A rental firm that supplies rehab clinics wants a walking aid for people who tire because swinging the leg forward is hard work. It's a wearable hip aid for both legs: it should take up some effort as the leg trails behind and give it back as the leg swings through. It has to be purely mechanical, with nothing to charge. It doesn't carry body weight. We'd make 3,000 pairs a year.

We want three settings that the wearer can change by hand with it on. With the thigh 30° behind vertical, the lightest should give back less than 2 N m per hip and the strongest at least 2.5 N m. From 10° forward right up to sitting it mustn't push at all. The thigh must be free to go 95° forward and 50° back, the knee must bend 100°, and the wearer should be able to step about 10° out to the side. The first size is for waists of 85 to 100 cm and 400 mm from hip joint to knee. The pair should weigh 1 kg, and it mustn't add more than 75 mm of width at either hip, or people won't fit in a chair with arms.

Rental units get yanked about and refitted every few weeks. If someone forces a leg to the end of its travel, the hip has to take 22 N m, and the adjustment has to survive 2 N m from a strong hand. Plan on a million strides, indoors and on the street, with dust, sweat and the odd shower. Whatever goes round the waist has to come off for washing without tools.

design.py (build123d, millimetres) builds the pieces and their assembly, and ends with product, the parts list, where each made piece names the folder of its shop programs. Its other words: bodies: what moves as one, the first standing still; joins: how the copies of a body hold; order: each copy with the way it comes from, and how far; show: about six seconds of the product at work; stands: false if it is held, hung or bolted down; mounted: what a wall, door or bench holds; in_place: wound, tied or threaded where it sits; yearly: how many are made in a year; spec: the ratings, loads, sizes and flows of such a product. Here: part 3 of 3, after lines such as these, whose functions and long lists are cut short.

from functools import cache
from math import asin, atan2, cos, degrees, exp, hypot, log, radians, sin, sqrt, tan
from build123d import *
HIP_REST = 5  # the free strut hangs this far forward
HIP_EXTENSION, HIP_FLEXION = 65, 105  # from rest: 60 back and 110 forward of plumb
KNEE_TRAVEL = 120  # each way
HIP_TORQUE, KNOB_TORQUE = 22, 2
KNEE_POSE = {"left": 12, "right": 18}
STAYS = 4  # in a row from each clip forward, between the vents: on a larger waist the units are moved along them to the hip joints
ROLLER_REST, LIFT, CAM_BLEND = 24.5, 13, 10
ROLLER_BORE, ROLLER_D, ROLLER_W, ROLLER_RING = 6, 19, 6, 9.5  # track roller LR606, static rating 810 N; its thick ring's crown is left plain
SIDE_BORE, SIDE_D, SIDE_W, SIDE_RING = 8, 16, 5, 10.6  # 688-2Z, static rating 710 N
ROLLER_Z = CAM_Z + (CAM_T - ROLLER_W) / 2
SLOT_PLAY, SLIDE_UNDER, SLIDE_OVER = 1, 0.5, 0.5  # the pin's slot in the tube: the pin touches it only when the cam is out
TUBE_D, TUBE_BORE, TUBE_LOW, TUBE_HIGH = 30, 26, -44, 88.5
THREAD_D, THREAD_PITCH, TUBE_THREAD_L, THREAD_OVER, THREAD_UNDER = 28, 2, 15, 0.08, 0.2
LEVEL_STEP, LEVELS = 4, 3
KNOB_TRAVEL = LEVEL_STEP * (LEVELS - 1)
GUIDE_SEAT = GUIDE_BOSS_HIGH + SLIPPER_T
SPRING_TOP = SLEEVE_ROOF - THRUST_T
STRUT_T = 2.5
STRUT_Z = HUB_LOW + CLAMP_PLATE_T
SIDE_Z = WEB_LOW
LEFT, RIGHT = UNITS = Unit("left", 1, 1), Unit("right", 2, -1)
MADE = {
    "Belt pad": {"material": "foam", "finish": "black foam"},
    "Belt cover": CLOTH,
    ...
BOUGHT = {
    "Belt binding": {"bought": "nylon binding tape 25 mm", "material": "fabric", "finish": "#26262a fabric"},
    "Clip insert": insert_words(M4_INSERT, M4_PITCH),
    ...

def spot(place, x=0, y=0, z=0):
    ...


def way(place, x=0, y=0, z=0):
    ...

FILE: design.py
def unit_words(unit):
    """One unit's bodies, joins, joints and order of assembly."""
    side, one, some = unit.name, unit.copy, unit.copies
    bracket, housing, cam = (f"{side.title()} {piece}-1" for piece in ("bracket", "housing", "cam"))
    thigh, follower, roller, side_roller, knob, shin = (f"{side} {body}" for body in ("thigh", "follower", "roller", "side roller", "knob", "shin"))
    hip, knee, level, slide = (f"{side} {joint}" for joint in ("hip", "knee", "level", "spring slide"))
    inners, outers = some("Hip bearing inner ring", 2), some("Hip bearing outer ring", 2)
    clips, clip_inserts, plates, plate_inserts = some("Belt clip", 2), some("Clip insert", 4), some("Clamp plate", 2), some("Clamp insert", 4)
    stays, washers, slippers, hub_inserts = some("Belt stay", 2 * STAYS), some("Knee washer", 2), some("Guide slipper", 2), some("Hub insert", 2)
    out, inward, up_tube, down_tube = way(unit.hip, z=1), way(unit.hip, z=-1), way(unit.tube, z=1), way(unit.tube, z=-1)
    put = lambda copies, source=None, travel=30: {"put": copies, **({"from": source, "travel": travel} if source else {})}
    turns = KNOB_TRAVEL / THREAD_PITCH * 360
    return {
        "bodies": {
            thigh: [housing, *map(one, ("Hip shaft", "Bearing spacer", "Shaft washer", "Shaft screw", "Roller track", "Hub face", "Tube saddle",
                                        "Spring tube", "Tube plug", "Retaining washer", "Retaining screw", "Spring", "Strut", "Knee socket")),
                    *inners, *hub_inserts, *some("Hub screw", 2), *some("Tube screw", 2), *plates, *plate_inserts, *some("Strut screw", 4), *washers],
            follower: [*map(one, ("Spring guide", "Slipper circlip", "Roller pin", "Pin screw", "Side roller inner ring", "Roller inner ring", "Roller clip")),
                       *slippers],
            roller: [one("Roller outer ring")],
            side_roller: [one("Side roller outer ring")],
            knob: [*map(one, ("Adjusting sleeve", "Knob", "Knob screw", "Thrust washer"))],
            shin: [*map(one, ("Knee link", "Leg plate", "Leg strap", "Strap hook tape")), *some("Link screw", 2)]},
        "joins": [
            *[[stay, "Belt lining-1", "sew"] for stay in stays],
            *[[clip, edge, "snap"] for clip, stay in zip(clips, stays[::STAYS]) for edge in ("Belt binding-1", stay)],  # the foot springs under the stay's bound edge
            *[[insert, clips[k // 2], "press"] for k, insert in enumerate(clip_inserts)],
            *[[insert, plates[k // 2], "press"] for k, insert in enumerate(plate_inserts)],
            *[[insert, housing, "press"] for insert in hub_inserts],
            *[[outer, cam, "press"] for outer in outers],
            [one("Hip pad"), bracket, "glue"],
            [one("Tube plug"), one("Spring tube"), "press"],
            [one("Side roller inner ring"), one("Roller pin"), "press"],
            [one("Slipper circlip"), one("Spring guide"), "snap"],
            [one("Leg strap"), one("Leg plate"), "sew"],  # looped round the plate's bar and sewn to itself
            [one("Strap hook tape"), one("Leg strap"), "sew"]],
        "joints": [
            {"name": hip, "type": "hinge", "on": "waist", "moves": thigh, "at": spot(unit.hip), "axis": [0, 1, 0],
             "range": [-HIP_EXTENSION, HIP_FLEXION], "holds_by": "hand"},  # it swings with the wearer's thigh
            {"name": slide, "type": "slide", "on": thigh, "moves": follower, "at": spot(unit.tube, z=ROLLER_REST), "axis": up_tube,
             "range": [-SLIDE_UNDER, LIFT + SLIDE_OVER]},
            {"name": roller, "type": "hinge", "on": follower, "moves": roller, "at": spot(unit.pin, z=ROLLER_Z + ROLLER_W / 2), "axis": [0, 1, 0]},
            {"name": side_roller, "type": "hinge", "on": follower, "moves": side_roller, "at": spot(unit.pin, z=SIDE_Z + SIDE_W / 2), "axis": [0, 1, 0]},
            {"name": level, "type": "screw", "on": thigh, "moves": knob, "at": spot(unit.tube, z=TUBE_HIGH), "axis": down_tube,
             "pitch": THREAD_PITCH, "range": [0, turns], "holds_by": [one("Adjusting sleeve"), one("Spring tube")]},
            {"name": knee, "type": "hinge", "on": thigh, "moves": shin, "at": spot(unit.knee, z=STRUT_Z + STRUT_T / 2), "axis": [0, -1, 0],
             "range": [KNEE_POSE[side] - KNEE_TRAVEL, KNEE_POSE[side] + KNEE_TRAVEL], "holds_by": "hand"}],  # it swings with the shin
        "stops": [
            *[{"joint": hip, "at": at, "between": [housing, bracket]} for at in (-HIP_EXTENSION, HIP_FLEXION)],
            *[{"joint": slide, "at": at, "between": [one("Roller pin"), one("Spring tube")]} for at in (-SLIDE_UNDER, LIFT + SLIDE_OVER)],
            {"joint": level, "at": 0, "between": [one("Adjusting sleeve"), one("Retaining screw")]},
            {"joint": level, "at": turns, "between": [one("Adjusting sleeve"), one("Spring tube")]},
            *[{"joint": knee, "at": KNEE_POSE[side] + k * KNEE_TRAVEL, "between": [one("Knee link"), one("Knee socket")]} for k in (1, -1)]],
        "followers": [{"joint": slide, "between": [one("Roller outer ring"), cam], "toward": -1}],
        "springs": [{"copy": one("Spring"), "from": [follower, spot(unit.tube, z=GUIDE_SEAT)], "to": [knob, spot(unit.tube, z=SPRING_TOP)]}],
        "order": [
            *[{"group": f"{side} clip {k + 1}", "steps": [put([clip]), put(clip_inserts[2 * k:2 * k + 2], way(place, x=1), 10)]}
              for k, (clip, place) in enumerate(zip(clips, unit.clips))],
            *[{"group": f"{side} plate {k + 1}", "steps": [put([plate]), put(plate_inserts[2 * k:2 * k + 2], inward, 10)]} for k, plate in enumerate(plates)],
            {"group": f"{side} drum", "steps": [put([housing]), put(hub_inserts, out, 10)]},
            {"group": f"{side} adjuster", "steps": [put([one("Adjusting sleeve")]), put([one("Knob")], up_tube), put([one("Knob screw")], down_tube)]},
            {"group": f"{side} rollers", "steps": [
                put([one("Roller pin")]), put([one("Side roller inner ring"), one("Side roller outer ring")], inward),
                put([one("Roller inner ring"), one("Roller outer ring")], inward), put([one("Roller clip")], way(unit.pin, x=-1), 10)]},
            {"group": f"{side} cam", "steps": [
                put([cam]), put([outers[0], inners[0]], inward), put([one("Bearing spacer")], inward), put([outers[1], inners[1]], inward)]},
            {"group": f"{side} knee", "steps": [
                put([one("Knee link")]), put(washers[:1], inward), put([one("Knee socket")], inward), put(washers[1:], inward),
                put([one("Leg plate")], inward), put(some("Link screw", 2), inward)]},
            {"group": f"{side} unit", "steps": [
                put([one("Spring tube")]), put([one("Spring guide")], up_tube, 135), put(slippers[:1], up_tube, 60), put(slippers[1:], down_tube),
                put([one("Slipper circlip")], down_tube), put([one("Tube plug")], down_tube),
                put([one("Tube saddle")], inward), put([one("Roller track")], inward), put([one("Hub face")], inward), put([f"@{side} drum"], inward),
                put([one("Hip shaft")], inward), put(some("Tube screw", 2), inward), put(some("Hub screw", 2), inward),
                put([f"@{side} rollers"], inward, 50), put([one("Pin screw")], up_tube, 65),
                put([f"@{side} cam"], inward), put([one("Shaft washer")], inward), put([one("Shaft screw")], inward),
                put([one("Spring")], up_tube, 70), put([one("Thrust washer")], up_tube), put([f"@{side} adjuster"], up_tube, 40),
                put([one("Retaining washer")], inward), put([one("Retaining screw")], inward),
                put([bracket], inward), put(some("Cam screw", 2), inward), put([one("Hip pad")], inward),
                put([one("Strut")], way(unit.leg, y=-1), 40), put([f"@{side} plate 1"], inward, 10), put(some("Strut screw", 4)[:2], out),
                put([f"@{side} knee"], way(unit.leg, y=-1), 40), put([f"@{side} plate 2"], inward, 10), put(some("Strut screw", 4)[2:], out),
                # the hook tape is sewn on first, and is threaded with the strap
                {"put": [one("Leg strap")], "in_place": "threaded"}, {"put": [one("Strap hook tape")], "in_place": "threaded"}]},
            put([f"@{side} clip 1", f"@{side} clip 2"], [0, 0, 1], 110),
            put([f"@{side} unit"], out, 80),
            *[put(some("Clip screw", 4)[2 * k:2 * k + 2], way(place, x=1), 10) for k, place in enumerate(unit.clips)]]}


def stride(left_hip, left_knee, right_hip, right_knee):
    """A moment of walking, in degrees of flexion from plumb."""
    return {"move": {"left hip": left_hip - HIP_REST, "left knee": left_knee + KNEE_POSE["left"],
                     "right hip": right_hip - HIP_REST, "right knee": right_knee + KNEE_POSE["right"]}, "seconds": 0.45}


WORDS = [unit_words(unit) for unit in UNITS]
both = lambda word: WORDS[0][word] + WORDS[1][word]
BELT_LAYERS = ["Belt pad-1", "Belt lining-1", "Belt cover-1", "Belt binding-1", "Belt hook tape-1"]
GAIT = [stride(30, 5, -30, 25), stride(0, 10, 15, 65), stride(-30, 25, 30, 5), stride(15, 65, 0, 10)]

product = {
    "name": "Passive hip walking aid",
    "yearly": 3000,
    "pieces": {**{name: {"folder": name.lower().replace(" ", "_"), **words} for name, words in MADE.items()}, **BOUGHT},
    "bodies": {"waist": BELT_LAYERS, **WORDS[0]["bodies"], **WORDS[1]["bodies"]},
    "joins": [["Belt cover-1", "Belt pad-1", "sew"], ["Belt lining-1", "Belt pad-1", "sew"], ["Belt binding-1", "Belt cover-1", "sew"],
              ["Belt binding-1", "Belt lining-1", "sew"], ["Belt hook tape-1", "Belt lining-1", "sew"], *both("joins")],
    **{word: both(word) for word in ("joints", "stops", "followers", "springs")},
    # The belt is pre-curved: lining, pad and cover, each cut to the length of its own curve, are tacked end to end on a waist-shaped
    # form, where their ends and corners meet, and bound on a cylinder-arm machine. Opened flat, the knit lining gives 2%
    "order": [{"put": BELT_LAYERS[:1]},
              *[{"put": [stay], "from": way(place, z=-1), "travel": 10} for unit in UNITS for stay, place in zip(unit.copies("Belt stay", 2 * STAYS), unit.stays)],
              *[{"put": [layer], "in_place": "wound"} for layer in BELT_LAYERS[1:]], *both("order")],
    "show": [{"move": {f"{unit.name} level": LEVEL_STEP / THREAD_PITCH * 360 for unit in UNITS}, "seconds": 1},
             *GAIT, *GAIT, {**stride(90, 90, 90, 90), "seconds": 1}, {**stride(0, 0, 0, 0), "seconds": 0.8}],
    "stands": False,
    "mounted": ["Belt lining-1"],
    "spec": {"grams": 1000,
             "loads": [{"joint": f"{unit.name} {joint}", "newton_metres": torque} for unit in UNITS for joint, torque in (("hip", HIP_TORQUE), ("level", KNOB_TORQUE))],
             # the thigh drives it
             "work": [{"drive": f"{unit.name} hip", "by": "foot", "out": f"{unit.name} spring slide", "travel": LIFT} for unit in UNITS]},
}
